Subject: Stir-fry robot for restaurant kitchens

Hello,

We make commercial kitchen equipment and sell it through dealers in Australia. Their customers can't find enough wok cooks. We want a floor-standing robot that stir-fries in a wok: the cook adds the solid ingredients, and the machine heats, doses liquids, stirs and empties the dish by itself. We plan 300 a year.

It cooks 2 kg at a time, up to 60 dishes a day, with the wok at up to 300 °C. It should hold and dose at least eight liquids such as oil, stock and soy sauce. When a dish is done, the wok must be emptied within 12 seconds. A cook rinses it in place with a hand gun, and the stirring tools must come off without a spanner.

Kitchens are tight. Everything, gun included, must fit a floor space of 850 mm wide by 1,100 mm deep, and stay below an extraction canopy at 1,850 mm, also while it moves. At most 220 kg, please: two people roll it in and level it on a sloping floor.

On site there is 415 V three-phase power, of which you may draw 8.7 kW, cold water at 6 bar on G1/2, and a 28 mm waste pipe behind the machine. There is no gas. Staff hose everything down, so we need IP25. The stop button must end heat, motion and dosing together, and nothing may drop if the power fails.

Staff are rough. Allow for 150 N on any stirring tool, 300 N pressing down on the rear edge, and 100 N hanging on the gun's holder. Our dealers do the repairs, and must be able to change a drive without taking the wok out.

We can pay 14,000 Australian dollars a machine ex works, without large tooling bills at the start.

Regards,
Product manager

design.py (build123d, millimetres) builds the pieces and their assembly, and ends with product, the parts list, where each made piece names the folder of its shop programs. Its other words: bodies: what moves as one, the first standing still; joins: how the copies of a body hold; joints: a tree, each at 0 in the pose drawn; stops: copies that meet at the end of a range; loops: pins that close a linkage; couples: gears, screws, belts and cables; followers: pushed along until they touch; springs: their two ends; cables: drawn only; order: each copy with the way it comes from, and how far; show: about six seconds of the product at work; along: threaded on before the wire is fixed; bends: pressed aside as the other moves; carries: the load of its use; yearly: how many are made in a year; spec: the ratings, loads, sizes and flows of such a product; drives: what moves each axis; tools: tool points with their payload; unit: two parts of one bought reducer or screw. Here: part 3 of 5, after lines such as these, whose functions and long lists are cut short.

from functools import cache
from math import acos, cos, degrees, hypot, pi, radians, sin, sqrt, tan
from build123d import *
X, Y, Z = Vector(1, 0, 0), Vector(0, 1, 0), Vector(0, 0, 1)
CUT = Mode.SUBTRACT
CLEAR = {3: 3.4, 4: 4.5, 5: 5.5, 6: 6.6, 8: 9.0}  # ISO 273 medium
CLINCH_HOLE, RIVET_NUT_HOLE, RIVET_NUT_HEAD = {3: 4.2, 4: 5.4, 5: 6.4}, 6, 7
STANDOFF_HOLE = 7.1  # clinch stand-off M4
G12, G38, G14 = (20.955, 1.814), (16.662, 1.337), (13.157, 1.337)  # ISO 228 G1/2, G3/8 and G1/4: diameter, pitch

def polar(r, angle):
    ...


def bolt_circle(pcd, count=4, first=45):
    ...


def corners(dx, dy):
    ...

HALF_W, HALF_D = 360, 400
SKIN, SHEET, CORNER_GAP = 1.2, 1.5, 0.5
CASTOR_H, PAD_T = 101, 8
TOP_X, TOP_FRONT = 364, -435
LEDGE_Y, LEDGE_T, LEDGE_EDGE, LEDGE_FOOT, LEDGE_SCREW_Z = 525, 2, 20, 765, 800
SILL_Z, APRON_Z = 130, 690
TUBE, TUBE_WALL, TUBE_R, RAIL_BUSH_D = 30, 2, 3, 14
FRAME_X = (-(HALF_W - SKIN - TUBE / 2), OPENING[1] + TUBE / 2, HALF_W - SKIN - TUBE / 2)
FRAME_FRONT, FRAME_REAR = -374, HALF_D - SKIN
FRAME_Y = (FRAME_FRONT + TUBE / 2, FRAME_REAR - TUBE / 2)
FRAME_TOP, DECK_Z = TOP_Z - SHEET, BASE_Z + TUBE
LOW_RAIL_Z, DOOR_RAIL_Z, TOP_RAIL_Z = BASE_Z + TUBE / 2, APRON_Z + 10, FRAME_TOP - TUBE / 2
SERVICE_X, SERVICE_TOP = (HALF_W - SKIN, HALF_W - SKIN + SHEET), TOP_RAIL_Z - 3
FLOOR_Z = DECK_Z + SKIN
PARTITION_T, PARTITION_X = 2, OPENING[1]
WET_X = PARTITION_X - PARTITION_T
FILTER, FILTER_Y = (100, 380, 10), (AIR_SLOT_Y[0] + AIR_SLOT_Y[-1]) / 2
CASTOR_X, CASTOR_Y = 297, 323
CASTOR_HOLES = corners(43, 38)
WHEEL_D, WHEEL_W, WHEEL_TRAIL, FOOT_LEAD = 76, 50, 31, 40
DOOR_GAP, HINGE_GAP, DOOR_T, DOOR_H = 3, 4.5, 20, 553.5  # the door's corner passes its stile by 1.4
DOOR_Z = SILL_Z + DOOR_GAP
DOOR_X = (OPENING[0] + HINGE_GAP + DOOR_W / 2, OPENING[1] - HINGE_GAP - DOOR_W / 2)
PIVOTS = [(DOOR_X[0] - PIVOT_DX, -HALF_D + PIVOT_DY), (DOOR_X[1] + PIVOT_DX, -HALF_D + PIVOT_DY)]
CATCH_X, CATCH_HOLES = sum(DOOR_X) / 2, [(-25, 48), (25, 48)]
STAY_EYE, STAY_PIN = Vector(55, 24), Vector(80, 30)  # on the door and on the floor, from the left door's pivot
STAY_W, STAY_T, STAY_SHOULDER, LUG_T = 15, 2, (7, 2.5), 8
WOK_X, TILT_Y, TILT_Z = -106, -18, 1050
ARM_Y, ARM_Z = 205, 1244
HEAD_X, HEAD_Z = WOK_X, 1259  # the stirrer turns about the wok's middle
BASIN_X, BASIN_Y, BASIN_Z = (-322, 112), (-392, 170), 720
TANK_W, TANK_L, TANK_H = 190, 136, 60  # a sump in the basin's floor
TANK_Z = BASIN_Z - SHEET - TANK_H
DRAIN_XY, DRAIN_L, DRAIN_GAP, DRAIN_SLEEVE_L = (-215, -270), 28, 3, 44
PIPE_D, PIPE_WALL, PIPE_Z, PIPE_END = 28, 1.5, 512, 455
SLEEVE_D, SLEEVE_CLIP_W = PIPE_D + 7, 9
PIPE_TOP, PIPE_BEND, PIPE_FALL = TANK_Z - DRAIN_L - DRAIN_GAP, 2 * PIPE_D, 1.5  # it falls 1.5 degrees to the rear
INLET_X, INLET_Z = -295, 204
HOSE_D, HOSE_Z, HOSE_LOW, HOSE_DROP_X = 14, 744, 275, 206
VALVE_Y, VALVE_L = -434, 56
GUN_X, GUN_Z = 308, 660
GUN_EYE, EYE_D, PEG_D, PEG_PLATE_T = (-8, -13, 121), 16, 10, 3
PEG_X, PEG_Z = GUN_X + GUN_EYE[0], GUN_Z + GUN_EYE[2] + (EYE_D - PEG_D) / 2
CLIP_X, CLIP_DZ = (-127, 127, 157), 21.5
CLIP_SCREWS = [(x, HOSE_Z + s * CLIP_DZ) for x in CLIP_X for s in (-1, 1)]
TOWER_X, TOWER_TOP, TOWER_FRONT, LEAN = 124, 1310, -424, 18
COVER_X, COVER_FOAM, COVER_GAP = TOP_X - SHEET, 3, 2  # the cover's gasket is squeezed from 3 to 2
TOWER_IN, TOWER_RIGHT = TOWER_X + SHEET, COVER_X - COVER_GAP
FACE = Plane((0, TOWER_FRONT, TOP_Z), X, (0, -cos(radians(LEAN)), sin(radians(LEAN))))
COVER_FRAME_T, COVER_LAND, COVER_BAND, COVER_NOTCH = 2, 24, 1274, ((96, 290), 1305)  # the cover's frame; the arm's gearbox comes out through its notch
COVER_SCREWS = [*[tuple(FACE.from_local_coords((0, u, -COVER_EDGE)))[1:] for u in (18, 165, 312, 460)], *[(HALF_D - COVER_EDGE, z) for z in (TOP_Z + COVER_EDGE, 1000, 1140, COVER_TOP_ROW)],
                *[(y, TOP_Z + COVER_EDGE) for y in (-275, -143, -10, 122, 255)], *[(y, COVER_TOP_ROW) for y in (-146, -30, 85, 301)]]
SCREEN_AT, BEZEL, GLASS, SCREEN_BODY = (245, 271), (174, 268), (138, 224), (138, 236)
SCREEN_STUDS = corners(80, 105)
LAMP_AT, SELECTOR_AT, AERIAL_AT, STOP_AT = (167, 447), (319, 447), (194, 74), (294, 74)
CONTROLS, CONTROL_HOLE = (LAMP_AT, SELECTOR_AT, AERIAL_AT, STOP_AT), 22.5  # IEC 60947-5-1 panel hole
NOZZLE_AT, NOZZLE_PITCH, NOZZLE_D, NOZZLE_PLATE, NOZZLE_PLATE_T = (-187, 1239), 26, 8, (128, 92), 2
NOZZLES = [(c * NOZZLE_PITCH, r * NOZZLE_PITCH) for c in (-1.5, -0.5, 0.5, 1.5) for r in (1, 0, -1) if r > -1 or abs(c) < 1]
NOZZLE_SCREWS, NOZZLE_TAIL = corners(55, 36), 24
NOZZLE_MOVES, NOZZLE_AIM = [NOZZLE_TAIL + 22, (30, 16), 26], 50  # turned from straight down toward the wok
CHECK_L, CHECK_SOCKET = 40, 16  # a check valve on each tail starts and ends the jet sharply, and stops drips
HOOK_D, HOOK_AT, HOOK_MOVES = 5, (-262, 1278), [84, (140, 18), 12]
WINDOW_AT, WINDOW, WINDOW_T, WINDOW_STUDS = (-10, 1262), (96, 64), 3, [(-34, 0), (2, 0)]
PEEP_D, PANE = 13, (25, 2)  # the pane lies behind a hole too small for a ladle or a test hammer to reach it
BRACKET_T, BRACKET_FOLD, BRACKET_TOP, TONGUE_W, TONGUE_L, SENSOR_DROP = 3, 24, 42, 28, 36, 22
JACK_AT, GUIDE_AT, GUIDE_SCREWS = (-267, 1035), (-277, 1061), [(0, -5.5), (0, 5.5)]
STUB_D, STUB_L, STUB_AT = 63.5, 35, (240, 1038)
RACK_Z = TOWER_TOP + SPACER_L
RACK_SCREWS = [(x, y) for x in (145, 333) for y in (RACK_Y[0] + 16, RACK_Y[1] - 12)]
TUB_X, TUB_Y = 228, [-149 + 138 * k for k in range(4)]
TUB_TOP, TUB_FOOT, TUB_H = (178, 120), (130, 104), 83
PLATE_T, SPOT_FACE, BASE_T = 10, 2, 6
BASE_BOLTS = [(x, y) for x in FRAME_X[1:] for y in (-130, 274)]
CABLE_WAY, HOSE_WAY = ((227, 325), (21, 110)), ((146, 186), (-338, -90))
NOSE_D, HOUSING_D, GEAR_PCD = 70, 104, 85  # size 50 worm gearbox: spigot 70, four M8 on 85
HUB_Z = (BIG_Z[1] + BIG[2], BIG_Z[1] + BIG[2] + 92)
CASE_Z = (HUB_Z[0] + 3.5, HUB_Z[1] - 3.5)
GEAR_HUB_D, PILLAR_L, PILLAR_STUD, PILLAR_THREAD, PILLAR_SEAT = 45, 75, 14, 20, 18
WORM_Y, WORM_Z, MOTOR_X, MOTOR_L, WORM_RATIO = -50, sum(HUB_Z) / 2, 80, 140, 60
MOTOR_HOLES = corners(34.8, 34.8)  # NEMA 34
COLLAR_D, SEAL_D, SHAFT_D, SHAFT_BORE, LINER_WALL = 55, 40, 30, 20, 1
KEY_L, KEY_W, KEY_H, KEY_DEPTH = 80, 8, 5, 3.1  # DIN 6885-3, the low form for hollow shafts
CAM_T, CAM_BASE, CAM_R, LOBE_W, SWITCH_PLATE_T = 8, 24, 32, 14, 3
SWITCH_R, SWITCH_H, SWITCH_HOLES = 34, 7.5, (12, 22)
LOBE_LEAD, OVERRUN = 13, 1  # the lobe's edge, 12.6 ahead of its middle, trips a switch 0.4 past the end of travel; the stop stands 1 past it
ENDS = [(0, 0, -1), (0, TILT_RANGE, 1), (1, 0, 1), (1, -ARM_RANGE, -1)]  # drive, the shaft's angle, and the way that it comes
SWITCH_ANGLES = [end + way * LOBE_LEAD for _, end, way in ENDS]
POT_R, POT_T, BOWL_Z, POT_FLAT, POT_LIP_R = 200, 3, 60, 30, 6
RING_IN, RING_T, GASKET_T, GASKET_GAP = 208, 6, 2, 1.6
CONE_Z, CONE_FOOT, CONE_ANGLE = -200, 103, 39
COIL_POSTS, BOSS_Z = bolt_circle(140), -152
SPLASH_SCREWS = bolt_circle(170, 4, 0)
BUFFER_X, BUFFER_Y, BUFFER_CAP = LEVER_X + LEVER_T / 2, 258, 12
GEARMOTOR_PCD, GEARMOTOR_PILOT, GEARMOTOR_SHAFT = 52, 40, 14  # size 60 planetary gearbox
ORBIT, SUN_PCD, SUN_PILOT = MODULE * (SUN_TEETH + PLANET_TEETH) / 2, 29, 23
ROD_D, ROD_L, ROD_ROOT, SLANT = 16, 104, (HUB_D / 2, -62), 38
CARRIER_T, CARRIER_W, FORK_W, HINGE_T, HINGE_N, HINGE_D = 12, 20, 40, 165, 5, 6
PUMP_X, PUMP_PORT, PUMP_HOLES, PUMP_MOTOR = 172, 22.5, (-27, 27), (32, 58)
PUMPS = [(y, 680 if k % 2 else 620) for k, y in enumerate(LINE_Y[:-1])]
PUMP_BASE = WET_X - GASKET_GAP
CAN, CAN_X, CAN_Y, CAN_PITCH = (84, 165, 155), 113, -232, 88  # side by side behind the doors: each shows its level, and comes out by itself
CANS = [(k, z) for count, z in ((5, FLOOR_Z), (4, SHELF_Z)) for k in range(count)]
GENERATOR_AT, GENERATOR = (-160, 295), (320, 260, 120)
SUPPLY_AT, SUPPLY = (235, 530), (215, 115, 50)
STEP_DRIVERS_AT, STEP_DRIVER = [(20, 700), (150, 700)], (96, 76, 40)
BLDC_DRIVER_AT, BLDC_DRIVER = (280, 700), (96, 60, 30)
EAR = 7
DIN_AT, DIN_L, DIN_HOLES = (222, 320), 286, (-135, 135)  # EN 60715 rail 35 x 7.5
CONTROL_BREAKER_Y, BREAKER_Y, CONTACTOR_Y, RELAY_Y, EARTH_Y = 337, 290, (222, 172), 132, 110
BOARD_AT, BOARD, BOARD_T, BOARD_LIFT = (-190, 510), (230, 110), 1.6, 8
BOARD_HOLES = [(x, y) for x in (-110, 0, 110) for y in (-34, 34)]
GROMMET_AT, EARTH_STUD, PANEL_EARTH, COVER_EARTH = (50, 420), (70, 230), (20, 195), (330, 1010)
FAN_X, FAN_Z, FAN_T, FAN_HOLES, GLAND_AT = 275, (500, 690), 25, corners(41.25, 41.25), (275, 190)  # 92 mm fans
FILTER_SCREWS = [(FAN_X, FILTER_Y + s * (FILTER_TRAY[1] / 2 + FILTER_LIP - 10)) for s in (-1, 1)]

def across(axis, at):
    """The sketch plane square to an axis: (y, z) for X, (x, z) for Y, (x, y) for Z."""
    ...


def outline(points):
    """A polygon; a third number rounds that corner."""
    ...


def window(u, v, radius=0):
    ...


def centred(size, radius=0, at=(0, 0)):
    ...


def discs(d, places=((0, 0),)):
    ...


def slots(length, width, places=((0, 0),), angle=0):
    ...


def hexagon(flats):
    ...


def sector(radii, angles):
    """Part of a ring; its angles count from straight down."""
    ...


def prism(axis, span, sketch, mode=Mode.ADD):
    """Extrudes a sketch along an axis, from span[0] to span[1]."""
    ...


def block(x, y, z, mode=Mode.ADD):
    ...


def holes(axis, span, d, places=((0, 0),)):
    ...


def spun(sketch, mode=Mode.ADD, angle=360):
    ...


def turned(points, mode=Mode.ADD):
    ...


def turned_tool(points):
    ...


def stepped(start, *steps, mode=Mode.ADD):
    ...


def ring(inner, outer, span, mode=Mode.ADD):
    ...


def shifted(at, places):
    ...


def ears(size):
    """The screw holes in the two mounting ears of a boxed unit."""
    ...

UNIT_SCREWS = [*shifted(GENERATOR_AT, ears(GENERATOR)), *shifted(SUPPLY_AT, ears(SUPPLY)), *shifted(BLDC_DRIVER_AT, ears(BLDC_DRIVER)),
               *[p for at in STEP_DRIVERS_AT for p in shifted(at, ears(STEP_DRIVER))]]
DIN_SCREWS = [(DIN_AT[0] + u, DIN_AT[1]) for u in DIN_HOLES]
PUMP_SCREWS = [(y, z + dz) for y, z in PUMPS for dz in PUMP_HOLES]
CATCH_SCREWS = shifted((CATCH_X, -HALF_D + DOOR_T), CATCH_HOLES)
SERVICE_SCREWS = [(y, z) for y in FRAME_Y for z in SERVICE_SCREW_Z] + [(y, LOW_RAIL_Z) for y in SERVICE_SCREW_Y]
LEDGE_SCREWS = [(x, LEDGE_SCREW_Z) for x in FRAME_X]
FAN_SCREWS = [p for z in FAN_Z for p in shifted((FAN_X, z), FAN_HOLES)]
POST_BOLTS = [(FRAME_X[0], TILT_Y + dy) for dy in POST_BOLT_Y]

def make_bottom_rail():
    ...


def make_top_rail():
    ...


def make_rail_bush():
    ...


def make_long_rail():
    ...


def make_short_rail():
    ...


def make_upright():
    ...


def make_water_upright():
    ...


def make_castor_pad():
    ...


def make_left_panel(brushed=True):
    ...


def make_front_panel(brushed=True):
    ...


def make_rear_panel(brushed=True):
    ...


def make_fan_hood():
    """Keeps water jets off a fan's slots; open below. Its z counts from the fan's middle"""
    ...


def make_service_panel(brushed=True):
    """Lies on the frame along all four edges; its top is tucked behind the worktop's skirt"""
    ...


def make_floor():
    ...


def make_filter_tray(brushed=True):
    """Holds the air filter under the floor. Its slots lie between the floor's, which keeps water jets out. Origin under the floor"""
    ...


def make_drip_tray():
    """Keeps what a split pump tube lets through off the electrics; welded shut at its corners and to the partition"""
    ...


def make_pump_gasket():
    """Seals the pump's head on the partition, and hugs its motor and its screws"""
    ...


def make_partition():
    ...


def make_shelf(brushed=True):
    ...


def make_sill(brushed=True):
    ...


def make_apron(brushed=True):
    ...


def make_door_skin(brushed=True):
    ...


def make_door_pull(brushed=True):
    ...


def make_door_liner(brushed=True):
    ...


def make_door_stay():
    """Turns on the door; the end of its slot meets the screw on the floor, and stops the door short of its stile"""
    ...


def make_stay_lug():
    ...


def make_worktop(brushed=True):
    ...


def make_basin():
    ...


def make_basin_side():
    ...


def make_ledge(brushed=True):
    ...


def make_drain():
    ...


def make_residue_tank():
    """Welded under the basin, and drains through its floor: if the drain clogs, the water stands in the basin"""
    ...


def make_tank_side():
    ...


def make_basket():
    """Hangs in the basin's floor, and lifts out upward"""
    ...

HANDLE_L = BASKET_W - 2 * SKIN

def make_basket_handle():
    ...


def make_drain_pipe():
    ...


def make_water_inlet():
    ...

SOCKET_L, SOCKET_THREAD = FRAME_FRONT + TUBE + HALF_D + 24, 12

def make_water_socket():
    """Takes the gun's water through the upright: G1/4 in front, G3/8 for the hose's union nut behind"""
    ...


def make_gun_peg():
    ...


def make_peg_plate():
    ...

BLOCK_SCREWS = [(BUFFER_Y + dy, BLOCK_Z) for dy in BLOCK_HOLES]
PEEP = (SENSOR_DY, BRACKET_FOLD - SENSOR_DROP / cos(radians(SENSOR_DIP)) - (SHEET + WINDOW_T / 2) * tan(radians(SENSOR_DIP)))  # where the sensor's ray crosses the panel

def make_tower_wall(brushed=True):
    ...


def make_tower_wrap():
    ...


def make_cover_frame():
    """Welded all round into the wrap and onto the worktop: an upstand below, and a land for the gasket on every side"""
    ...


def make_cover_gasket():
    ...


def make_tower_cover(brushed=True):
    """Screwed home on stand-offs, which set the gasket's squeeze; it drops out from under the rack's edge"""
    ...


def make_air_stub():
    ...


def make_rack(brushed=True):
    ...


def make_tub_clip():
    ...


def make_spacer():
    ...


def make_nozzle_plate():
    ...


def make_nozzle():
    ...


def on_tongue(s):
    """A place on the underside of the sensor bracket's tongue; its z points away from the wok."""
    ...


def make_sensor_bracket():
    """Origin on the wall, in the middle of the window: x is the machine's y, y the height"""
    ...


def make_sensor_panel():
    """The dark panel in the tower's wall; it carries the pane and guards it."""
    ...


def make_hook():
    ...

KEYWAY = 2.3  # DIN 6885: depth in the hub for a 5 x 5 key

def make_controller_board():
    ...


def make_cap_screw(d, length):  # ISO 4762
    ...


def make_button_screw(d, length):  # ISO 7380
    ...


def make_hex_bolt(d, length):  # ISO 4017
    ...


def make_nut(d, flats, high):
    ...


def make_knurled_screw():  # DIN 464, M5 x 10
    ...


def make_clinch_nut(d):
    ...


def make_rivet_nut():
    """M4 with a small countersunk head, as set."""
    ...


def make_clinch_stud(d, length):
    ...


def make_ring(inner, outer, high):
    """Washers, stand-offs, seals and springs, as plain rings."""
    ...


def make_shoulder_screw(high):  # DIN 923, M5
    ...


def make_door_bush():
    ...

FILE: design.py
@cache
def make_grommet(bore, hole, wall):
    with BuildPart() as grommet:
        stepped(-2, (hole + 3, 0), (hole, wall), (hole + 3, wall + 2))
        holes("Z", (-2, wall + 2), bore)
    return grommet.part


def make_edge_guard():
    """Lines the cable way through worktop and base plate"""
    (left, right), (front, rear) = CABLE_WAY
    grown = lambda by: window((left - by, right + by), (front - by, rear + by), 8 + by)
    with BuildPart() as guard:
        prism("Z", (-SHEET, BASE_T), grown(0))
        for span in ((-SHEET - 1.5, -SHEET), (BASE_T, BASE_T + 1.5)):
            prism("Z", span, grown(2))
        prism("Z", (-SHEET - 1.5, BASE_T + 1.5), grown(-2), CUT)
    return guard.part


# ---- Castors, catch and containers


def make_castor_fork():
    axle, cheek = (-WHEEL_TRAIL, WHEEL_D / 2), WHEEL_W / 2 + 1
    with BuildPart() as fork:
        prism("Z", (CASTOR_H - 4, CASTOR_H), centred((102, 98), 6))
        holes("Z", (0, CASTOR_H), CLEAR[6], CASTOR_HOLES)
        turned([(33, 87), (30, 93), (30, CASTOR_H - 4)])
        prism("Z", (84, 87), outline([(-cheek - 4, axle[0] - 19, 4), (cheek + 4, axle[0] - 19, 4), (cheek + 4, 30), (-cheek - 4, 30)]))
        prism("X", (-cheek - 4, cheek + 4), outline([(axle[0] - 15, 87), (axle[0] - 17, 22, 10), (axle[0] + 13, 22, 10), (30, 78), (30, 87)]))
        block((-cheek, cheek), (-60, 60), (0, 82), CUT)
        block((-13, 13), (25, FOOT_LEAD + 12), (76, 87))
        prism("Z", (54, CASTOR_H - 4), Pos(0, FOOT_LEAD) * hexagon(17))
        holes("Z", (54, 95), 12, [(0, FOOT_LEAD)])
        prism("X", (-cheek - 4, cheek + 4), discs(10, [axle]))
        for s in (-1, 1):
            prism("X", (s * (cheek + 4), s * (cheek + 10)), Pos(*axle) * hexagon(16))
    return fork.part


def make_castor_wheel():
    with BuildPart() as wheel:
        spun(outline([(5.05, -WHEEL_W / 2), (WHEEL_D / 2, -WHEEL_W / 2, 6), (WHEEL_D / 2, WHEEL_W / 2, 6), (5.05, WHEEL_W / 2)]))
        for s in (-1, 1):
            ring(26, 52, sorted((s * WHEEL_W / 2, s * (WHEEL_W / 2 - 3))), CUT)
    return wheel.part


def make_levelling_foot():
    with BuildPart() as foot:
        turned([(26, 0), (28, 2), (28, 11), (26, 13), (10, 15), (6, 15), (6, 90)])
        for span in ((15, 21), (43, 52)):
            prism("Z", span, hexagon(19))
    return foot.part


def make_door_catch():
    with BuildPart() as catch:
        block((-40, 40), (0, 22), (0, 16))
        block((-40, 40), (22, 56), (0, 2))
        prism("Z", (0, 2), slots(10, CLEAR[4], CATCH_HOLES, 90), CUT)  # set against the shut doors
    return catch.part


def make_tub():
    with BuildPart() as tub:
        for wall, mode in ((0, Mode.ADD), (1, CUT)):
            for size, z in ((TUB_FOOT, wall), (TUB_TOP, TUB_H)):
                with BuildSketch(Plane.XY.offset(z)):
                    RectangleRounded(size[0] - 2 * wall, size[1] - 2 * wall, 10 - wall)
            loft(mode=mode)
        with BuildSketch(Plane.XY.offset(TUB_H - 1)):
            RectangleRounded(TUB_TOP[0] + 4, TUB_TOP[1] + 4, 12)
            RectangleRounded(TUB_TOP[0] - 2, TUB_TOP[1] - 2, 9, mode=CUT)
        extrude(amount=2)
    return tub.part


CAN_CAP, CAN_SPOUT = -50, (-25, CAN[2] + 20)  # the cap is at the front, and its coupling shuts both sides when it is pulled


def make_sauce_can():
    with BuildPart() as can:
        prism("Z", (0, CAN[2]), centred(CAN, 14))
        prism("Z", (CAN[2], CAN[2] + 12), discs(44, [(0, CAN_CAP)]))
        prism("Z", (CAN[2], CAN[2] + 26), discs(16, [(0, CAN_CAP)]))
        prism("Y", (CAN_CAP, CAN_SPOUT[0]), discs(8, [(0, CAN_SPOUT[1])]))
        prism("Z", (1.2, CAN[2] - 1.2), centred((CAN[0] - 2.4, CAN[1] - 2.4), 12.8), CUT)
        holes("Z", (CAN[2] - 2, CAN_SPOUT[1] + 3), 6, [(0, CAN_CAP)])
        holes("Y", (CAN_CAP, CAN_SPOUT[0]), 5, [(0, CAN_SPOUT[1])])
    return can.part


def make_air_filter():
    with BuildPart() as pad:
        prism("Z", (0, FILTER[2]), centred(FILTER, 3))
    return pad.part


# ---- Rinse gun set and water valve


def make_angle_valve():
    """Origin on the stile: the G1/4 thread points to +y, the outlet to +x."""
    out = VALVE_Y + HALF_D
    with BuildPart() as valve:
        prism("Y", (0, 10), discs(G14[0]))
        prism("Y", (-12, 0), hexagon(22))
        prism("Y", (out, -12), discs(19))
        with Locations((0, out, 0)):
            Sphere(10.5)
        prism("X", (0, 22), discs(19, [(out, 0)]))
        prism("X", (22, VALVE_L), Pos(out, 0) * hexagon(23))
        prism("X", (VALVE_L, VALVE_L + 12), discs(HOSE_D, [(out, 0)]))
        prism("Y", (out - 17, out), discs(10, [(36, 0)]))
        prism("Y", (out - 22, out - 16), slots(34, 8, [(36, 0)]))
        holes("Y", (out, 10), 8)
        holes("X", (-4, VALVE_L + 12), 8, [(out, 0)])
    return valve.part


def make_rinse_hose():
    wall, start = -HALF_D - HOSE_D / 2, FRAME_X[0] + VALVE_L
    with BuildPart() as hose:
        with BuildLine() as path:
            FilletPolyline((start, VALVE_Y, HOSE_Z), (-205, VALVE_Y, HOSE_Z), (-160, wall, HOSE_Z), (HOSE_DROP_X, wall, HOSE_Z), (HOSE_DROP_X, wall, HOSE_LOW),
                           (GUN_X, VALVE_Y, HOSE_LOW), (GUN_X, VALVE_Y, GUN_Z + 15), radius=44)
        with BuildSketch(Plane((start, VALVE_Y, HOSE_Z), z_dir=X)):
            Circle(HOSE_D / 2)
            Circle(4, mode=CUT)
        sweep(path=path.wire())
        for axis, span, at in (("X", (start, start + 14), (VALVE_Y, HOSE_Z)), ("Z", (GUN_Z, GUN_Z + 15), (GUN_X, VALVE_Y))):
            prism(axis, span, discs(23, [at]))
            holes(axis, span, 8, [at])
            holes(axis, (span[0], span[1] - 2) if axis == "X" else (span[0] + 2, span[1]), HOSE_D, [at])
    return hose.part


GUN_BARREL = Plane(origin=(-12, -20, 146), z_dir=(cos(radians(17)), 0, sin(radians(17))))
TRIGGER_AT, TRIGGER_Y = (36, 134), (-20, -14)
GUN_GRIP = [(0, 0, 36, 17, 15), (0, -1, 46, 17, 15), (2, -4, 62, 13, 11), (8, -10, 95, 14, 12), (16, -16, 128, 12, 10), (19, -20, 152, 15, 11)]


def make_gun_body():
    with BuildPart() as gun:
        for x, y, z, long, short in GUN_GRIP:
            with BuildSketch(Plane(origin=(x, y, z))):
                Ellipse(long, short)
        loft()
        with Locations(GUN_BARREL):
            add(turned_tool([(0, 0), (10, 0, 4), (14, 20), (15, 62), (7, 62), (7, 70), (0, 70)]))
        prism("Z", (24, 36), discs(16))
        prism("Y", (GUN_EYE[1] - 2, GUN_EYE[1] + 2), slots(37, EYE_D + 7, [(GUN_EYE[0] + 7, GUN_EYE[2])]))
        prism("Y", (TRIGGER_Y[1] + 0.1, TRIGGER_Y[1] + 5), slots(22, 12, [(TRIGGER_AT[0] - 5, TRIGGER_AT[1])]))
        prism("Y", (TRIGGER_Y[0] - 0.1, TRIGGER_Y[1] + 0.1), discs(3.9, [TRIGGER_AT]))
        prism("Y", (TRIGGER_Y[0] - 1.5, TRIGGER_Y[0] - 0.1), discs(7, [TRIGGER_AT]))
        holes("Y", (-30, 0), EYE_D, [GUN_EYE[::2]])
    return gun.part


def make_gun_nozzle():
    with BuildPart() as nozzle:
        turned([(13, 62), (13, 84), (11, 86), (11, 96), (9, 97), (8, 106), (6, 108)])
        with Locations((0, 0, 73)):
            with PolarLocations(13, 6):
                Box(2, 10, 16, mode=CUT)  # finger flats
        holes("Z", (62, 108), 4)
        holes("Z", (62, 70), 14)
    return nozzle.part


def make_gun_inlet():
    with BuildPart() as inlet:
        stepped(2, (HOSE_D, 15), (31, 18), (27, 36))
        holes("Z", (2, 36), 8)
        holes("Z", (24, 36), 16)
    return inlet.part


def make_gun_trigger():
    with BuildPart() as trigger:
        prism("Y", TRIGGER_Y, outline([(31.5, 140), (43, 140, 2), (33, 116), (34, 106, 5), (26, 94, 8), (27, 80, 5), (20, 66), (18, 67), (27, 116)]))
        holes("Y", TRIGGER_Y, 4, [TRIGGER_AT])
    return trigger.part


def make_hose_clip():
    with BuildPart() as clip:
        prism("Y", (-1, 0), slots(2 * CLIP_DZ + 13, 13, angle=90))
        prism("X", (-6.5, 6.5), outline([(0, -8), (0, 8), (-HOSE_D - 1, 8, 7.9), (-HOSE_D - 1, -8, 7.9)]))
        prism("X", (-6.5, 6.5), outline([(0, -7), (0, 7), (-HOSE_D, 7, 6.9), (-HOSE_D, -7, 6.9)]), CUT)
        holes("Y", (-1, 0), CLEAR[4], [(0, -CLIP_DZ), (0, CLIP_DZ)])
    return clip.part


WATER_VALVE_L, WATER_BRANCH, BRANCH_L = 120, 38, 32
UNION_L, UNION_THREAD = 32, 8


def make_water_valve():
    """Strainer, check valve, a free branch for the gun, and a solenoid outlet with a flow regulator"""
    with BuildPart() as valve:
        prism("Z", (0, 17), hexagon(27))
        stepped(17, (26, WATER_VALVE_L - 16), (8, WATER_VALVE_L))
        prism("Y", (0, BRANCH_L), discs(G38[0], [(0, WATER_BRANCH)]))
        prism("Y", (10, 52), centred((30, 34), 4, (0, 80)))
        holes("Z", (0, 15), G12[0])
        holes("Z", (0, WATER_VALVE_L - 20), 13)
        holes("Z", (0, WATER_VALVE_L), 5)
        holes("Y", (0, BRANCH_L), 8, [(0, WATER_BRANCH)])
    return valve.part


def make_hose_union():
    """The nut and crimped ferrule at an end of the gun's feed hose; its flat seal is left out"""
    with BuildPart() as union:
        prism("Z", (0, 13), hexagon(19))
        prism("Z", (13, UNION_L), discs(14.5))
        stepped(0, (G38[0], UNION_THREAD), (8, UNION_L), mode=CUT)
    return union.part


def make_check_valve():
    """Its collets, seals and sprung cone are left out"""
    with BuildPart() as valve:
        stepped(0, (15, 14), (13, CHECK_L - 14), (15, CHECK_L))
        stepped(0, (NOZZLE_D, CHECK_SOCKET), (5, CHECK_L), mode=CUT)
    return valve.part


def make_sleeve_clip():  # DIN 3017
    with BuildPart() as clip:
        ring(SLEEVE_D, SLEEVE_D + 1.4, (0, SLEEVE_CLIP_W))
        block((SLEEVE_D / 2 + 0.2, SLEEVE_D / 2 + 9), (-8, 8), (0, SLEEVE_CLIP_W))
    return clip.part


VENT_L = 22


def make_vent_plug():
    """The air goes round a shield and then through the middle, and water runs back out"""
    bore = STUB_D - 2 * SHEET
    with BuildPart() as plug:
        stepped(0, (bore, 6), (bore + 1, VENT_L - 6), (bore, VENT_L))
        stepped(0, (28, 2), (bore - 5, VENT_L), mode=CUT)
        ring(28, 31, (2, 8))
        prism("Z", (13, 15), discs(46))
        prism("Z", (13, 15), slots(bore - 1, 4))
    return plug.part


def make_pump():
    """Head toward -z, motor through the partition"""
    port = PUMP_X - PUMP_BASE
    with BuildPart() as pump:
        prism("Z", (-3, 0), slots(2 * PUMP_HOLES[1] + 11, 12, angle=90))
        stepped(-28, (34, -25), (39, 0), (PUMP_MOTOR[0], 24), (28, PUMP_MOTOR[1]))
        prism("Y", (-PUMP_PORT, PUMP_PORT), discs(8, [(0, port)]))
        holes("Y", (-PUMP_PORT, PUMP_PORT), 5, [(0, port)])
        holes("Z", (-3, 0), CLEAR[4], [(0, v) for v in PUMP_HOLES])
    return pump.part


# ---- Controls: origin on the tower's face


def make_screen():
    with BuildPart() as screen:
        prism("Z", (0, 5), centred(BEZEL, 3))
        prism("Z", (0, 5), centred(GLASS), CUT)
        prism("Z", (-38, 0), centred(SCREEN_BODY, 2))
        prism("Z", (-5, 0), centred((SCREEN_BODY[0] + 1, SCREEN_BODY[1] + 1), 2))
        prism("Z", (-10, 0), discs(4, SCREEN_STUDS))
    return screen.part


def make_screen_glass():
    with BuildPart() as glass:
        prism("Z", (0, 1.5), centred((GLASS[0] - 2.4, GLASS[1] - 2.4)))
    return glass.part


def make_lamp():
    with BuildPart() as lamp:
        turned([(9, -30), (9, -16), (11, -16), (11, 0), (14, 0), (14, 3), (11.5, 4), (11.5, 3), (10, 5)])
    return lamp.part


def make_selector():
    with BuildPart() as selector:
        turned([(10, -36), (10, -16), (11, -16), (11, 0), (17, 0), (17, 7), (14, 10)])
        prism("Z", (10, 24), slots(34, 8, angle=70))
    return selector.part


def make_aerial():
    with BuildPart() as aerial:
        turned([(4, -22), (4, -14), (11, -14), (11, 0), (14, 0), (14, 4), (8, 30), (5, 34)])
    return aerial.part


def make_stop_button():
    with BuildPart() as button:
        turned([(10.5, -40), (10.5, -14), (11, -14), (11, 2), (14.5, 2), (14.5, 16), (10, 16), (10, 24), (21, 25), (21, 33), (17, 36), (8, 37.5)])
    return button.part


def make_stop_guard():
    with BuildPart() as guard:
        spun(outline([(11.2, 0), (29, 0), (30, 42), (27, 42), (26, 2), (11.2, 2)]))
        for s in (-1, 1):
            prism("X", (-31, 31), outline([(-12, 16, 6), (12, 16, 6), (25, 43), (-25, 43)]), CUT)
    return guard.part


def make_probe_socket():
    with BuildPart() as socket:
        stepped(-16, (8, 0), (12, 6))
        holes("Z", (0, 6), 6)
    return socket.part


SENSOR_SPAN = (-8, 20)


def make_pot_sensor():
    """Behind the dark window; it looks along -z"""
    with BuildPart() as sensor:
        prism("Z", SENSOR_SPAN, discs(12))
        holes("Z", (SENSOR_SPAN[0], SENSOR_SPAN[0] + 2), 7)
    return sensor.part


def make_sensor_window():
    with BuildPart() as pane:
        prism("Z", (0, PANE[1]), discs(PANE[0]))
    return pane.part


def make_cable_guide():
    with BuildPart() as guide:
        block((-9, 9), (-10, 10), (0, 20))
        holes("Y", (-10, 10), 8, [(0, 13)])
        holes("Z", (0, 6), 3, GUIDE_SCREWS)
    return guide.part


def make_buffer():
    with BuildPart() as buffer:
        stepped(-167, (15, -149), (20, -56), (13, -43), (5, -17), (BUFFER_CAP, 0))
        prism("Z", (-114, -106), hexagon(24))
    return buffer.part


# ---- Drives

WORM = Plane((MOTOR_X, WORM_Y, WORM_Z), Y, X)  # z along the motor, from its flange


def make_gearbox_case():
    with BuildPart() as case:
        prism("Z", CASE_Z, outline([(-60, -84, 10), (60, -84, 10), (60, 60, 16), (-60, 60, 16)]))
        prism("Z", (CASE_Z[0] - 2.5, CASE_Z[0]), discs(NOSE_D))
        prism("X", (60, MOTOR_X - 12), discs(62, [(WORM_Y, WORM_Z)]))
        prism("X", (MOTOR_X - 12, MOTOR_X), centred((84, 84), 5, (WORM_Y, WORM_Z)))
        for v in (-62, -38, -14, 10, 34):
            block((-60, -56), (v, v + 12), (CASE_Z[0] + 8, CASE_Z[1] - 8), CUT)
        holes("Z", HUB_Z, GEAR_HUB_D + 0.1)
        holes("Z", (WORM_Z - 14, WORM_Z + 14), 84)
        holes("X", (-45, 45), 28, [(WORM_Y, WORM_Z)])
        holes("X", (45, MOTOR_X), 24, [(WORM_Y, WORM_Z)])
        holes("X", (MOTOR_X - 3, MOTOR_X), 73, [(WORM_Y, WORM_Z)])
        holes("X", (MOTOR_X - 12, MOTOR_X), 5, shifted((WORM_Y, WORM_Z), MOTOR_HOLES))
        holes("Z", (CASE_Z[0], CASE_Z[0] + 22), 8, bolt_circle(GEAR_PCD))
        holes("Z", (CASE_Z[1] - 14, CASE_Z[1]), 8, bolt_circle(GEAR_PCD))
    return case.part


def make_worm_wheel():
    with BuildPart() as wheel:
        stepped(HUB_Z[0], (GEAR_HUB_D, WORM_Z - 13.9), (78, WORM_Z + 13.9), (GEAR_HUB_D, HUB_Z[1]))
        holes("Z", HUB_Z, SHAFT_D)
        block((-KEY_W / 2, KEY_W / 2), (0, SHAFT_D / 2 + 2), HUB_Z, CUT)
    return wheel.part


def make_worm():
    with BuildPart() as worm:
        stepped(-MOTOR_X - 44.9, (27.9, -MOTOR_X - 32), (21, -MOTOR_X + 32), (27.9, -MOTOR_X + 44.9), (23.9, -5))
        holes("Z", (-36, 0), 14)
        block((-2.5, 2.5), (0, 7 + KEYWAY), (-36, 0), CUT)
    return worm.part


def make_stepper():
    with BuildPart() as motor:
        prism("Z", (0, 10), centred((86, 86), 6))
        prism("Z", (10, 84), outline([p for a in range(0, 360, 90) for p in (polar(hypot(43, 20), a - 25), polar(hypot(43, 20), a + 25))][:8]))
        holes("Z", (10, 84), 16, MOTOR_HOLES)
        stepped(84, (78, 118), (62, MOTOR_L))  # brake, encoder
        prism("Z", (-2, 0), discs(73))
        holes("Z", (0, 10), CLEAR[5], MOTOR_HOLES)
        stepped(-2, (14.1, 14), (47, 76), (14.1, 132), mode=CUT)
    return motor.part


def make_stepper_rotor():
    with BuildPart() as rotor:
        stepped(-32, (14, 14.1), (46, 75.9), (14, 131))
        prism("Y", (0, 9), slots(22, 5, [(0, -19)], 90))
    return rotor.part


def make_limit_switch():
    with BuildPart() as switch:
        block((0, 28), (-8.5, 8.5), (0, SWITCH_H))
        holes("Z", (0, SWITCH_H), CLEAR[3], [(x, 0) for x in SWITCH_HOLES])
    return switch.part


GEARMOTOR_L, BRAKE_L = 215, 49  # the rear cap holds the brake and the Hall sensors


def make_gearmotor():
    with BuildPart() as motor:
        stepped(-3, (GEARMOTOR_PILOT, 0), (62, 78))
        prism("Z", (78, GEARMOTOR_L - BRAKE_L), discs(60))
        prism("Z", (GEARMOTOR_L - BRAKE_L, GEARMOTOR_L), discs(56))
        stepped(-3, (17.1, 10), (40.1, 30), mode=CUT)
        holes("Z", (0, 12), 5, bolt_circle(GEARMOTOR_PCD))
    return motor.part


def make_gearmotor_shaft():
    with BuildPart() as shaft:
        stepped(-32, (GEARMOTOR_SHAFT, -4), (17, 10.05), (40, 29.95))
        prism("X", (0, 9), slots(22, 5, [(0, -19)], 90))
    return shaft.part


def make_index_switch():
    with BuildPart() as switch:
        stepped(0, (8, 30), (6, 36))
    return switch.part


# ---- Heating

BOWL = Pos(0, BOWL_Z)
FORMER_R, FORMER_T, FORMER_ANGLE, LITZ, FERRITE_T = 213, 3.5, 56, 5, 6
COIL_ZONES, COIL_R = [((6, 15.5), 7), ((23, 46), 17)], FORMER_R + FORMER_T  # angles and turns; the posts stand in the gap
FERRITES, FERRITE_SPAN, FERRITE_ANGLES = 12, 8, (8, 48.5)  # the bars keep the field out of the cone
BOSS_SEAT, BOX_R, BOX_SPAN, BOX_ANGLES, MAT_ANGLE = BOSS_Z + FORMER_T, 235, 12, (50, FORMER_ANGLE - 0.5), 81
PROBE_TURN, PROBE_ANGLE = -45, 35.5  # between two bars in the main ring, just above its hottest line
PROBE = Pos(0, 0, BOWL_Z) * Rot(0, 0, PROBE_TURN) * Rot(0, -PROBE_ANGLE, 0)
PROBE_SEAT, PROBE_BOSS, PROBE_TAIL, PROBE_BOSS_D = -FORMER_R - 0.5, -224, -240, 13
SWERVE = (16, 1.8)  # the main ring's turns part round the probe's boss: degrees along them, and to each side


def make_coil_former():
    """The bought coil's carrier, with the sealed box in which its leads are plugged."""
    with BuildPart() as former:
        prism("Z", (BOSS_Z, BOSS_Z + 12), discs(15, COIL_POSTS))
        spun(BOWL * sector((FORMER_R - 20, FORMER_R + 1), (10, 30)), CUT)
        spun(BOWL * sector((FORMER_R, COIL_R), (2, FORMER_ANGLE)))
        revolve(Rot(0, 0, -BOX_SPAN / 2) * Plane.XZ.location * BOWL * sector((COIL_R - 1, BOX_R), BOX_ANGLES), Axis.Z, BOX_SPAN)
        holes("Z", (BOSS_Z, BOSS_SEAT), CLEAR[5], COIL_POSTS)
        holes("Z", (BOSS_SEAT, BOSS_Z + 18), 9.5, COIL_POSTS)
        with Locations(PROBE):
            add(turned_tool([(0, PROBE_BOSS), (PROBE_BOSS_D / 2, PROBE_BOSS), (PROBE_BOSS_D / 2, PROBE_SEAT), (0, PROBE_SEAT)]))
            add(turned_tool([(0, PROBE_BOSS), (4.2, PROBE_BOSS), (4.2, PROBE_SEAT), (7.5, PROBE_SEAT), (7.5, PROBE_SEAT + 3), (0, PROBE_SEAT + 3)]), mode=CUT)
    return former.part


def make_winding():
    with BuildPart() as winding:
        with BuildSketch() as section:
            for (first, last), turns in COIL_ZONES:
                add(sector((COIL_R, COIL_R + LITZ), (first, last)))
                with Locations(*[polar(COIL_R + LITZ, first + (last - first) * k / turns - 90) for k in range(1, turns)]):
                    RegularPolygon(1, 4, rotation=25, mode=CUT)
        spun(BOWL * section.sketch)
        spun(BOWL * sector((COIL_R + 0.5, COIL_R + LITZ - 1.2), (15, BOX_ANGLES[0])), angle=5)  # the wire's way from zone to zone, and into the box
        (first, last), _ = COIL_ZONES[-1]
        revolve(Rot(0, 0, PROBE_TURN - SWERVE[0] / 2) * Plane.XZ.location * BOWL * sector((COIL_R + 0.3, COIL_R + LITZ + 0.3), (first - SWERVE[1], last + SWERVE[1])), Axis.Z, SWERVE[0])
        extrude(Plane(PROBE).offset(PROBE_BOSS) * discs(PROBE_BOSS_D + 0.5), 12, mode=CUT)
    return winding.part


def make_ferrite():
    with BuildPart() as ferrite:
        spun(BOWL * sector((COIL_R + LITZ, COIL_R + LITZ + FERRITE_T), FERRITE_ANGLES), angle=FERRITE_SPAN)
    return ferrite.part


def make_insulation():
    """Above the coil it runs on at half its thickness, and keeps the wok's heat off the leads."""
    inside = POT_R + POT_T
    with BuildPart() as mat:
        with BuildSketch() as section:
            add(sector((inside, FORMER_R), (2, FORMER_ANGLE)))
            add(sector((inside, (inside + FORMER_R) / 2), (FORMER_ANGLE - 1, MAT_ANGLE)))
        spun(BOWL * section.sketch)
        extrude(Plane(PROBE).offset(PROBE_BOSS) * discs(16), 30, mode=CUT)
    return mat.part


def make_pot_probe():
    with BuildPart() as probe:
        stepped(PROBE_TAIL, (6.5, PROBE_TAIL + 10), (8, PROBE_SEAT), (14, PROBE_SEAT + 2.5), (12, -POT_R - POT_T))
    return probe.part


@cache
def make_fan(size, pitch):
    with BuildPart() as fan:
        prism("Z", (0, FAN_T), centred((size, size), 4))
        holes("Z", (0, FAN_T), size - 4)
        holes("Z", (0, FAN_T), 4.3, corners(pitch, pitch))
        prism("Z", (0, 23), discs(34))
        with Locations((0, 0, 12)):
            with PolarLocations(size / 4 + 5, 7):
                Box(size / 2 - 18, 20, 1.2, rotation=(40, 0, 0))
        prism("Z", (0, 2), slots(size - 2, 4))
    return fan.part


# ---- Electrics on the partition: z stands out from it


@cache
def make_boxed_unit(size, fins):
    """A cased unit with two mounting ears, a terminal strip on its top side, and cooling fins."""
    length, high, deep = size
    with BuildPart() as unit:
        prism("Z", (0, 2), centred((length + 4 * EAR, high), 3))
        prism("Z", (0, deep), centred((length, high), 2))
        block((-length / 2 + 6, length / 2 - 6), (high / 2, high / 2 + 10), (deep - 22, deep - 2))
        holes("Z", (0, 2), CLEAR[4], ears(size))
        with Locations((0, -10, deep)):
            with GridLocations(length * 0.8 / fins, 0, fins, 1):
                Box(length * 0.45 / fins, high - 20, 10, mode=CUT)
    return unit.part


def make_din_rail():
    with BuildPart() as rail:
        prism("X", (-DIN_L / 2, DIN_L / 2), outline([(-13.5, 0), (13.5, 0), (13.5, 6.5), (17.5, 6.5), (17.5, 7.5), (12.5, 7.5), (12.5, 1), (-12.5, 1), (-12.5, 7.5), (-17.5, 7.5), (-17.5, 6.5), (-13.5, 6.5)]))
        holes("Z", (0, 1), CLEAR[4], [(x, 0) for x in DIN_HOLES])
    return rail.part


@cache
def make_din_device(width, high, deep):
    """A breaker, contactor, relay or terminal, with its two sprung hooks behind the rail's lips."""
    half = [(high / 2, 7.5), (high / 2, deep - 20), (22, deep - 20), (22, deep)]
    hook = [(17.5, 7.5), (17.5, 6.5), (16.9, 6.5), (17.8, 2), (19, 2), (19, 7.5)]
    with BuildPart() as device:
        prism("X", (-width / 2, width / 2), outline(hook + half + [(-u, v) for u, v in (hook + half)[::-1]]))
    return device.part


def make_gland():
    with BuildPart() as gland:
        stepped(-10, (25, 0), (28, 22), (22, 27))
        prism("Z", (0, 5), hexagon(30))
        holes("Z", (-10, 27), 13)
    return gland.part


# ---- Places


def at(point, way=Z, x=None):
    return Location(Plane(origin=tuple(point), x_dir=x, z_dir=way))


def on(axis, level, way, places, frame=Location()):
    """Places on a face, each with its z pointing the given way."""
    plane = across(axis, level)
    return [frame * at(plane.from_local_coords(p), way) for p in places]


def placed(piece, places):
    return [place * piece for place in places]


def dry_side(yz, lift=0):
    return at((PARTITION_X + lift, *yz), X, Y)


def on_face(place, lift=0):
    return Location(FACE) * Pos(*place, lift)


WOK, HEAD = Pos(WOK_X, TILT_Y, TILT_Z), Pos(HEAD_X, TILT_Y, HEAD_Z)

DRIVES = [at((TOWER_X, TILT_Y, TILT_Z), X, -Y), at((TOWER_X, ARM_Y, ARM_Z), X, -Z)]
MOTORS = [drive * Location(WORM) for drive in DRIVES]
SWITCH_FACE = Pos(0, 0, CASE_Z[1] + SWITCH_PLATE_T)
SWITCHES = [DRIVES[k] * SWITCH_FACE * Rot(0, 0, angle) * Pos(SWITCH_R, 0) for (k, *_), angle in zip(ENDS, SWITCH_ANGLES)]
END_STOPS = [DRIVES[k] * SWITCH_FACE * Rot(0, 0, 180 + end + way * OVERRUN) * at((CAM_BASE + 1, way * (LOBE_W + CAM_T) / 2, CAM_T / 2), X, Y) for k, end, way in ENDS[:3]]  # the raised arm has its buffer
POST = at((-TOP_X, TILT_Y, TILT_Z), X, Y)
CASTORS = [Pos(x, y) * Rot(0, 0, 0 if y > 0 else 180) for x, y in corners(CASTOR_X, CASTOR_Y)]
DOORS = [Pos(x, -HALF_D, DOOR_Z) for x in DOOR_X]
STAY_Z = FLOOR_Z + LUG_T
STAY_EYES, STAY_PINS = ([Vector(x + s * p.X, y + p.Y, STAY_Z) for (x, y), s in zip(PIVOTS, (1, -1))] for p in (STAY_EYE, STAY_PIN))
STAY_WAYS = [(pin - eye).normalized() for eye, pin in zip(STAY_EYES, STAY_PINS)]
GUN = Pos(GUN_X, VALVE_Y, GUN_Z)
SLEEVE = at((*DRAIN_XY, PIPE_TOP + (DRAIN_GAP - DRAIN_SLEEVE_L) / 2), Z, -Y)
PLANET = HEAD * Pos(-ORBIT, 0, 0)
ROD_T, ROD_N = Vector(sin(radians(SLANT)), 0, -cos(radians(SLANT))), Vector(cos(radians(SLANT)), 0, sin(radians(SLANT)))
CARRIER = HEAD * at((ROD_ROOT[0], 0, ROD_ROOT[1]), ROD_N, ROD_T)
HINGE = CARRIER * Pos(HINGE_T, 0, HINGE_N)
WEDGE_WASHER = (6.5, 10.8, 2.2)
BLADE = at((WOK_X, TILT_Y, TILT_Z + BOWL_Z), -Y, X)
WINDOW_FRAME = at((TOWER_IN, *WINDOW_AT), X, Y)
SENSOR_PANEL = WINDOW_FRAME * Pos(0, 0, -SHEET - WINDOW_T)
SENSOR = WINDOW_FRAME * Location(on_tongue(SENSOR_DROP))
CHECK_X = TOWER_X - NOZZLE_PLATE_T + NOZZLE_TAIL - CHECK_SOCKET
INLET = at((INLET_X, HALF_D, INLET_Z), Y, X)
WATER_VALVE = at((INLET_X, FRAME_REAR, INLET_Z), -Y, X)
CROSS_RAILS = [(FRAME_Y[0], LOW_RAIL_Z, Y), (FRAME_Y[1], LOW_RAIL_Z, -Y), (FRAME_Y[1], TOP_RAIL_Z, -Y)]
CONTROL_BREAKER, BREAKER, CONTACTOR, RELAY, EARTH = (18, 84, 76), (72, 84, 76), (45, 78, 92), (22.5, 100, 112), (12, 58, 52)
WATER_SOCKET = at((FRAME_X[0], -HALF_D, HOSE_Z), Y, X)
UNIONS = [WATER_VALVE * at((0, BRANCH_L - UNION_THREAD, WATER_BRANCH), Y), WATER_SOCKET * Pos(0, 0, SOCKET_L - UNION_THREAD)]

if __name__ == "__main__":
    assembly = Compound(children=[
        *placed(make_bottom_rail(), [at((x, FRAME_FRONT, LOW_RAIL_Z), Y, way) for x, way in zip(FRAME_X, (Z, Z, X))]),  # Bottom rail
        *placed(make_top_rail(), [at((x, FRAME_FRONT, TOP_RAIL_Z), Y, Z) for x in FRAME_X]),  # Top rail
        *placed(make_long_rail(), [at((FRAME_X[0] + TUBE / 2, y, z), X, way) for y, z, way in [*CROSS_RAILS, (FRAME_Y[0], DOOR_RAIL_Z, Y)]]),  # Long rail
        *placed(make_short_rail(), [at((FRAME_X[1] + TUBE / 2, y, z), X, way) for y, z, way in [*CROSS_RAILS, (FRAME_Y[0], TOP_RAIL_Z, Y)]]),  # Short rail
        Pos(FRAME_X[0], FRAME_Y[0], DECK_Z) * make_water_upright(),  # Water upright-1
        *placed(make_upright(), [Pos(x, y, DECK_Z) for x in FRAME_X for y in FRAME_Y][1:]),  # Upright
        *placed(make_rail_bush(), on("Z", FRAME_TOP, -Z, POST_BOLTS + BASE_BOLTS)),  # Rail bush
        *placed(make_rivet_nut(), on("X", HALF_W - SKIN, X, SERVICE_SCREWS) + on("Y", FRAME_REAR, Y, LEDGE_SCREWS)),  # Rivet nut
        *placed(make_castor_pad(), [c * Pos(0, 0, CASTOR_H) for c in CASTORS]),  # Castor pad
        *placed(make_castor_fork(), CASTORS),  # Castor fork
        *placed(make_castor_wheel(), [c * at((0, -WHEEL_TRAIL, WHEEL_D / 2), X) for c in CASTORS]),  # Castor wheel
        *placed(make_levelling_foot(), [c * Pos(0, FOOT_LEAD) for c in CASTORS]),  # Levelling foot
        *placed(make_hex_bolt(6, 10), [p for c in CASTORS for p in on("Z", CASTOR_H - 4, -Z, CASTOR_HOLES, c)]),  # Castor bolt
        Pos() * make_floor(),  # Floor-1
        Pos(FAN_X, FILTER_Y, DECK_Z) * make_filter_tray(),  # Filter tray-1
        Pos(FAN_X, FILTER_Y, DECK_Z - FILTER[2]) * make_air_filter(),  # Air filter-1
        *placed(make_clinch_nut(5), on("Z", FLOOR_Z, Z, FILTER_SCREWS)),  # Filter nut
        *placed(make_knurled_screw(), on("Z", DECK_Z - SKIN, -Z, FILTER_SCREWS)),  # Filter screw
        Pos() * make_partition(),  # Partition-1
        Pos() * make_drip_tray(),  # Drip tray-1
        Pos() * make_shelf(),  # Shelf-1
        Pos() * make_left_panel(),  # Left panel-1
        Pos() * make_front_panel(),  # Front panel-1
        Pos() * make_rear_panel(),  # Rear panel-1
        Pos() * make_service_panel(),  # Service panel-1
        *placed(make_button_screw(4, 12), on("X", SERVICE_X[1], X, SERVICE_SCREWS)),  # Service screw
        *placed(make_clinch_stud(4, 10), [at((SERVICE_X[1], *PANEL_EARTH), -X), at((TOP_X, *COVER_EARTH), -X)]),  # Panel stud
        *placed(make_nut(4, 7, 3.2), [at((HALF_W - SKIN, *PANEL_EARTH), -X), at((COVER_X, *COVER_EARTH), -X)]),  # Stud nut
        Pos() * make_sill(),  # Sill-1
        Pos() * make_apron(),  # Apron-1
        *placed(make_door_skin(), DOORS),  # Door skin
        *placed(make_door_pull(), DOORS),  # Door pull
        *placed(make_door_liner(), DOORS),  # Door liner
        *placed(make_door_bush(), on("Z", DOOR_Z, Z, PIVOTS) + on("Z", DOOR_Z + DOOR_H, -Z, PIVOTS)),  # Door bush
        *placed(make_clinch_nut(5), on("Z", SILL_Z, Z, PIVOTS) + on("Z", APRON_Z, -Z, PIVOTS)),  # Pivot nut
        *placed(make_cap_screw(5, 12), on("Z", SILL_Z - SKIN, -Z, PIVOTS) + on("Z", APRON_Z + SKIN, Z, PIVOTS)),  # Pivot screw
        *placed(make_stay_lug(), [*[Pos(pin - Z * LUG_T) for pin in STAY_PINS], *[Pos(eye + Z * STAY_SHOULDER[1]) for eye in STAY_EYES]]),  # Stay lug
        *placed(make_door_stay(), [at(eye + Z * (STAY_SHOULDER[1] - STAY_T) / 2, Z, way) for eye, way in zip(STAY_EYES, STAY_WAYS)]),  # Door stay
        *placed(make_shoulder_screw(STAY_SHOULDER[1]), [*[at(pin) for pin in STAY_PINS], *[at(eye + Z * STAY_SHOULDER[1], -Z) for eye in STAY_EYES]]),  # Stay screw
        Pos(CATCH_X, -HALF_D + DOOR_T, FLOOR_Z) * make_door_catch(),  # Door catch-1
        *placed(make_clinch_nut(4), on("Z", DECK_Z, -Z, CATCH_SCREWS)),  # Catch nut
        *placed(make_button_screw(4, 8), on("Z", FLOOR_Z + 2, Z, CATCH_SCREWS)),  # Catch screw
        Pos() * make_worktop(),  # Worktop-1
        Pos() * make_basin(),  # Basin-1
        *placed(make_basin_side(), [at((x, 0, 0), X, Y) for x in (BASIN_X[0] - SHEET, BASIN_X[1])]),  # Basin side
        Pos() * make_ledge(),  # Ledge-1
        *placed(make_button_screw(4, 12), on("Y", HALF_D + LEDGE_T, Y, LEDGE_SCREWS)),  # Ledge screw
        Pos(*DRAIN_XY, TANK_Z) * make_residue_tank(),  # Residue tank-1
        *placed(make_tank_side(), [Pos(*DRAIN_XY, TANK_Z) * at((x, 0, 0), X, Y) for x in (-TANK_W / 2 - SHEET, TANK_W / 2)]),  # Tank side
        Pos(*DRAIN_XY, TANK_Z) * make_drain(),  # Drain-1
        Pos(*DRAIN_XY, BASIN_Z) * make_basket(),  # Basket-1
        Pos(*DRAIN_XY, BASIN_Z) * at((-HANDLE_L / 2, 0, -10), X) * make_basket_handle(),  # Basket handle-1
        SLEEVE * make_ring(PIPE_D, SLEEVE_D, DRAIN_SLEEVE_L),  # Drain sleeve-1
        *placed(make_sleeve_clip(), [SLEEVE * Pos(0, 0, z) for z in (4, DRAIN_SLEEVE_L - SLEEVE_CLIP_W - 4)]),  # Sleeve clip
        at((*DRAIN_XY, PIPE_TOP), -Y, -Z) * make_drain_pipe(),  # Drain pipe-1
        at((DRAIN_XY[0], FRAME_REAR, PIPE_Z), Y) * make_grommet(PIPE_D, PIPE_D + 6, SKIN),  # Pipe grommet-1
        at((WET_X, *GROMMET_AT), X) * make_grommet(5, 16, PARTITION_T),  # Lead grommet-1
        INLET * make_water_inlet(),  # Water inlet-1
        WATER_VALVE * make_water_valve(),  # Water valve-1
        WATER_SOCKET * make_water_socket(),  # Water socket-1
        *placed(make_hose_union(), UNIONS),  # Hose union
        Pos(FRAME_X[0], -HALF_D, HOSE_Z) * make_angle_valve(),  # Angle valve-1
        Pos() * make_rinse_hose(),  # Rinse hose-1
        GUN * make_gun_inlet(),  # Gun inlet-1
        GUN * make_gun_body(),  # Gun body-1
        GUN * Location(GUN_BARREL) * make_gun_nozzle(),  # Gun nozzle-1
        GUN * make_gun_trigger(),  # Gun trigger-1
        at((PEG_X, -HALF_D, PEG_Z), -Y) * make_gun_peg(),  # Gun peg-1
        at((PEG_X, -HALF_D + SKIN, PEG_Z), Y, X) * make_peg_plate(),  # Peg plate-1
        at((PEG_X, -HALF_D + SKIN + PEG_PLATE_T, PEG_Z), Y) * make_button_screw(5, 12),  # Peg screw-1
        *placed(make_hose_clip(), [Pos(x, -HALF_D, HOSE_Z) for x in CLIP_X]),  # Hose clip
        *placed(make_clinch_nut(4), on("Y", -HALF_D + SKIN, Y, CLIP_SCREWS)),  # Clip nut
        *placed(make_button_screw(4, 6), on("Y", -HALF_D - 1, -Y, CLIP_SCREWS)),  # Clip screw
        *placed(make_sauce_can(), [Pos(CAN_X - k * CAN_PITCH, CAN_Y, z) for k, z in CANS]),  # Sauce can
        *placed(make_pump(), [dry_side(p, PUMP_BASE - PARTITION_X) for p in PUMPS]),  # Pump
        *placed(make_pump_gasket(), [dry_side(p, -PARTITION_T - GASKET_T) for p in PUMPS]),  # Pump gasket
        *placed(make_clinch_nut(4), on("X", PARTITION_X, X, PUMP_SCREWS)),  # Pump nut
        *placed(make_clinch_nut(4), on("X", WET_X, -X, UNIT_SCREWS + DIN_SCREWS)),  # Unit nut
        *placed(make_button_screw(4, 10), on("X", PUMP_BASE - 3, -X, PUMP_SCREWS)),  # Pump screw
        dry_side(GENERATOR_AT) * make_boxed_unit(GENERATOR, 14),  # Induction generator-1
        dry_side(SUPPLY_AT) * make_boxed_unit(SUPPLY, 10),  # Power supply-1
        dry_side(BLDC_DRIVER_AT) * make_boxed_unit(BLDC_DRIVER, 6),  # Stirrer driver-1
        *placed(make_boxed_unit(STEP_DRIVER, 6), [dry_side(p) for p in STEP_DRIVERS_AT]),  # Stepper driver
        *placed(make_button_screw(4, 8), on("X", PARTITION_X + 2, X, UNIT_SCREWS)),  # Unit screw
        dry_side(DIN_AT) * make_din_rail(),  # DIN rail-1
        *placed(make_button_screw(4, 6), on("X", PARTITION_X + 1, X, DIN_SCREWS)),  # Rail screw
        dry_side((BREAKER_Y, DIN_AT[1])) * make_din_device(*BREAKER),  # Breaker-1
        dry_side((CONTROL_BREAKER_Y, DIN_AT[1])) * make_din_device(*CONTROL_BREAKER),  # Control breaker-1
        *placed(make_din_device(*CONTACTOR), [dry_side((y, DIN_AT[1])) for y in CONTACTOR_Y]),  # Contactor
        dry_side((RELAY_Y, DIN_AT[1])) * make_din_device(*RELAY),  # Safety relay-1
        dry_side((EARTH_Y, DIN_AT[1])) * make_din_device(*EARTH),  # Earth terminal-1
        at((WET_X, *EARTH_STUD), -X) * make_button_screw(5, 16),  # Earth stud-1
        dry_side(EARTH_STUD) * make_nut(5, 8, 4.7),  # Earth nut-1
        *placed(make_ring(3, CLINCH_HOLE[3], BOARD_LIFT + PARTITION_T), on("X", WET_X, X, shifted(BOARD_AT, BOARD_HOLES))),  # Board stand-off
        dry_side(BOARD_AT, BOARD_LIFT) * make_controller_board(),  # Controller board-1
        *placed(make_button_screw(3, 6), on("X", PARTITION_X + BOARD_LIFT + BOARD_T, X, shifted(BOARD_AT, BOARD_HOLES))),  # Board screw
        *placed(make_fan(92, FAN_HOLES[-1][0]), [at((FAN_X, FRAME_REAR, z), -Y, X) for z in FAN_Z]),  # Cabinet fan
        *placed(make_clinch_nut(4), on("Y", HALF_D, Y, FAN_SCREWS)),  # Fan nut
        *placed(make_button_screw(4, 30), on("Y", FRAME_REAR - FAN_T, -Y, FAN_SCREWS)),  # Fan screw
        *placed(make_fan_hood(), [Pos(0, 0, z) for z in FAN_Z]),  # Fan hood
        at((GLAND_AT[0], HALF_D, GLAND_AT[1]), Y) * make_gland(),  # Mains gland-1
        at((GLAND_AT[0], FRAME_REAR, GLAND_AT[1]), -Y) * make_nut(25, 30, 5),  # Gland nut-1
        Pos() * make_tower_wall(),  # Tower wall-1
        Pos() * make_tower_wrap(),  # Tower wrap-1
        Pos() * make_tower_cover(),  # Tower cover-1
        Pos() * make_cover_frame(),  # Cover frame-1
        Pos((COVER_GAP - COVER_FOAM) / 2, 0, 0) * make_cover_gasket(),  # Cover gasket-1
        *placed(make_ring(4, STANDOFF_HOLE, COVER_FRAME_T + COVER_GAP), on("X", TOWER_RIGHT - COVER_FRAME_T, X, COVER_SCREWS)),  # Cover stand-off
        *placed(make_button_screw(4, 8), on("X", TOP_X, X, COVER_SCREWS)),  # Cover screw
        at((STUB_AT[0], HALF_D, STUB_AT[1]), Y) * make_air_stub(),  # Air stub-1
        at((STUB_AT[0], HALF_D, STUB_AT[1]), Y, X) * make_vent_plug(),  # Vent plug-1
        Pos() * make_rack(),  # Rack-1
        *placed(make_spacer(), on("Z", TOWER_TOP, Z, RACK_SCREWS) + on("X", TOWER_IN, X, BLOCK_SCREWS) + on("Z", CONE_Z, -Z, SPLASH_SCREWS, WOK)),  # Spacer
        *placed(make_clinch_nut(5), on("Z", TOWER_TOP - SHEET, -Z, RACK_SCREWS)),  # Rack nut
        *placed(make_button_screw(5, 16), on("Z", RACK_Z + SHEET, Z, RACK_SCREWS)),  # Rack screw
        *placed(make_tub_clip(), [Pos(TUB_X, y, RACK_Z + SHEET) for y in TUB_Y]),  # Tub clip
        *placed(make_tub(), [Pos(TUB_X, y, RACK_Z + 2 * SHEET) for y in TUB_Y]),  # Tub
        on_face(SCREEN_AT) * make_screen(),  # Screen-1
        on_face(SCREEN_AT) * make_screen_glass(),  # Screen glass-1
        *placed(make_nut(4, 7, 3.2), on("Z", -SHEET, -Z, SCREEN_STUDS, on_face(SCREEN_AT))),  # Screen nut
        on_face(LAMP_AT) * make_lamp(),  # Lamp-1
        on_face(SELECTOR_AT) * make_selector(),  # On switch-1
        on_face(AERIAL_AT) * make_aerial(),  # Aerial-1
        on_face(STOP_AT) * make_stop_button(),  # Stop button-1
        on_face(STOP_AT) * make_stop_guard(),  # Stop guard-1
        *placed(make_nut(22, 26, 5), on("Z", -SHEET, -Z, CONTROLS, Location(FACE))),  # Panel nut
        at((TOWER_X - NOZZLE_PLATE_T, *NOZZLE_AT), X, Y) * make_nozzle_plate(),  # Nozzle plate-1
        *placed(make_nozzle(), [at((TOWER_X - NOZZLE_PLATE_T + NOZZLE_TAIL, *p), Z.rotate(Axis.X, NOZZLE_AIM), -X) for p in shifted(NOZZLE_AT, NOZZLES)]),  # Nozzle
        *placed(make_clinch_nut(4), on("X", TOWER_IN, X, shifted(NOZZLE_AT, NOZZLE_SCREWS))),  # Nozzle nut
        *placed(make_check_valve(), on("X", CHECK_X, X, shifted(NOZZLE_AT, NOZZLES))),  # Check valve
        *placed(make_button_screw(4, 8), on("X", TOWER_X - NOZZLE_PLATE_T, -X, shifted(NOZZLE_AT, NOZZLE_SCREWS))),  # Nozzle screw
        at((TOWER_X - HOOK_D / 2, *HOOK_AT), X, -Z) * make_hook(),  # Hook-1
        SENSOR_PANEL * make_sensor_panel(),  # Sensor panel-1
        SENSOR_PANEL * Pos(*PEEP, WINDOW_T) * make_sensor_window(),  # Sensor window-1
        *placed(make_clinch_stud(4, 10), on("Z", 0, Z, WINDOW_STUDS, SENSOR_PANEL)),  # Sensor stud
        *placed(make_nut(4, 7, 3.2), on("Z", 0, Z, WINDOW_STUDS, WINDOW_FRAME)),  # Sensor stud nut
        WINDOW_FRAME * make_sensor_bracket(),  # Sensor bracket-1
        SENSOR * make_pot_sensor(),  # Infrared sensor-1
        *placed(make_nut(12, 18, 6), [SENSOR * Pos(0, 0, z) for z in (-6, BRACKET_T)]),  # Sensor nut
        at((TOWER_IN, *GUIDE_AT), X, Y) * make_cable_guide(),  # Cable guide-1
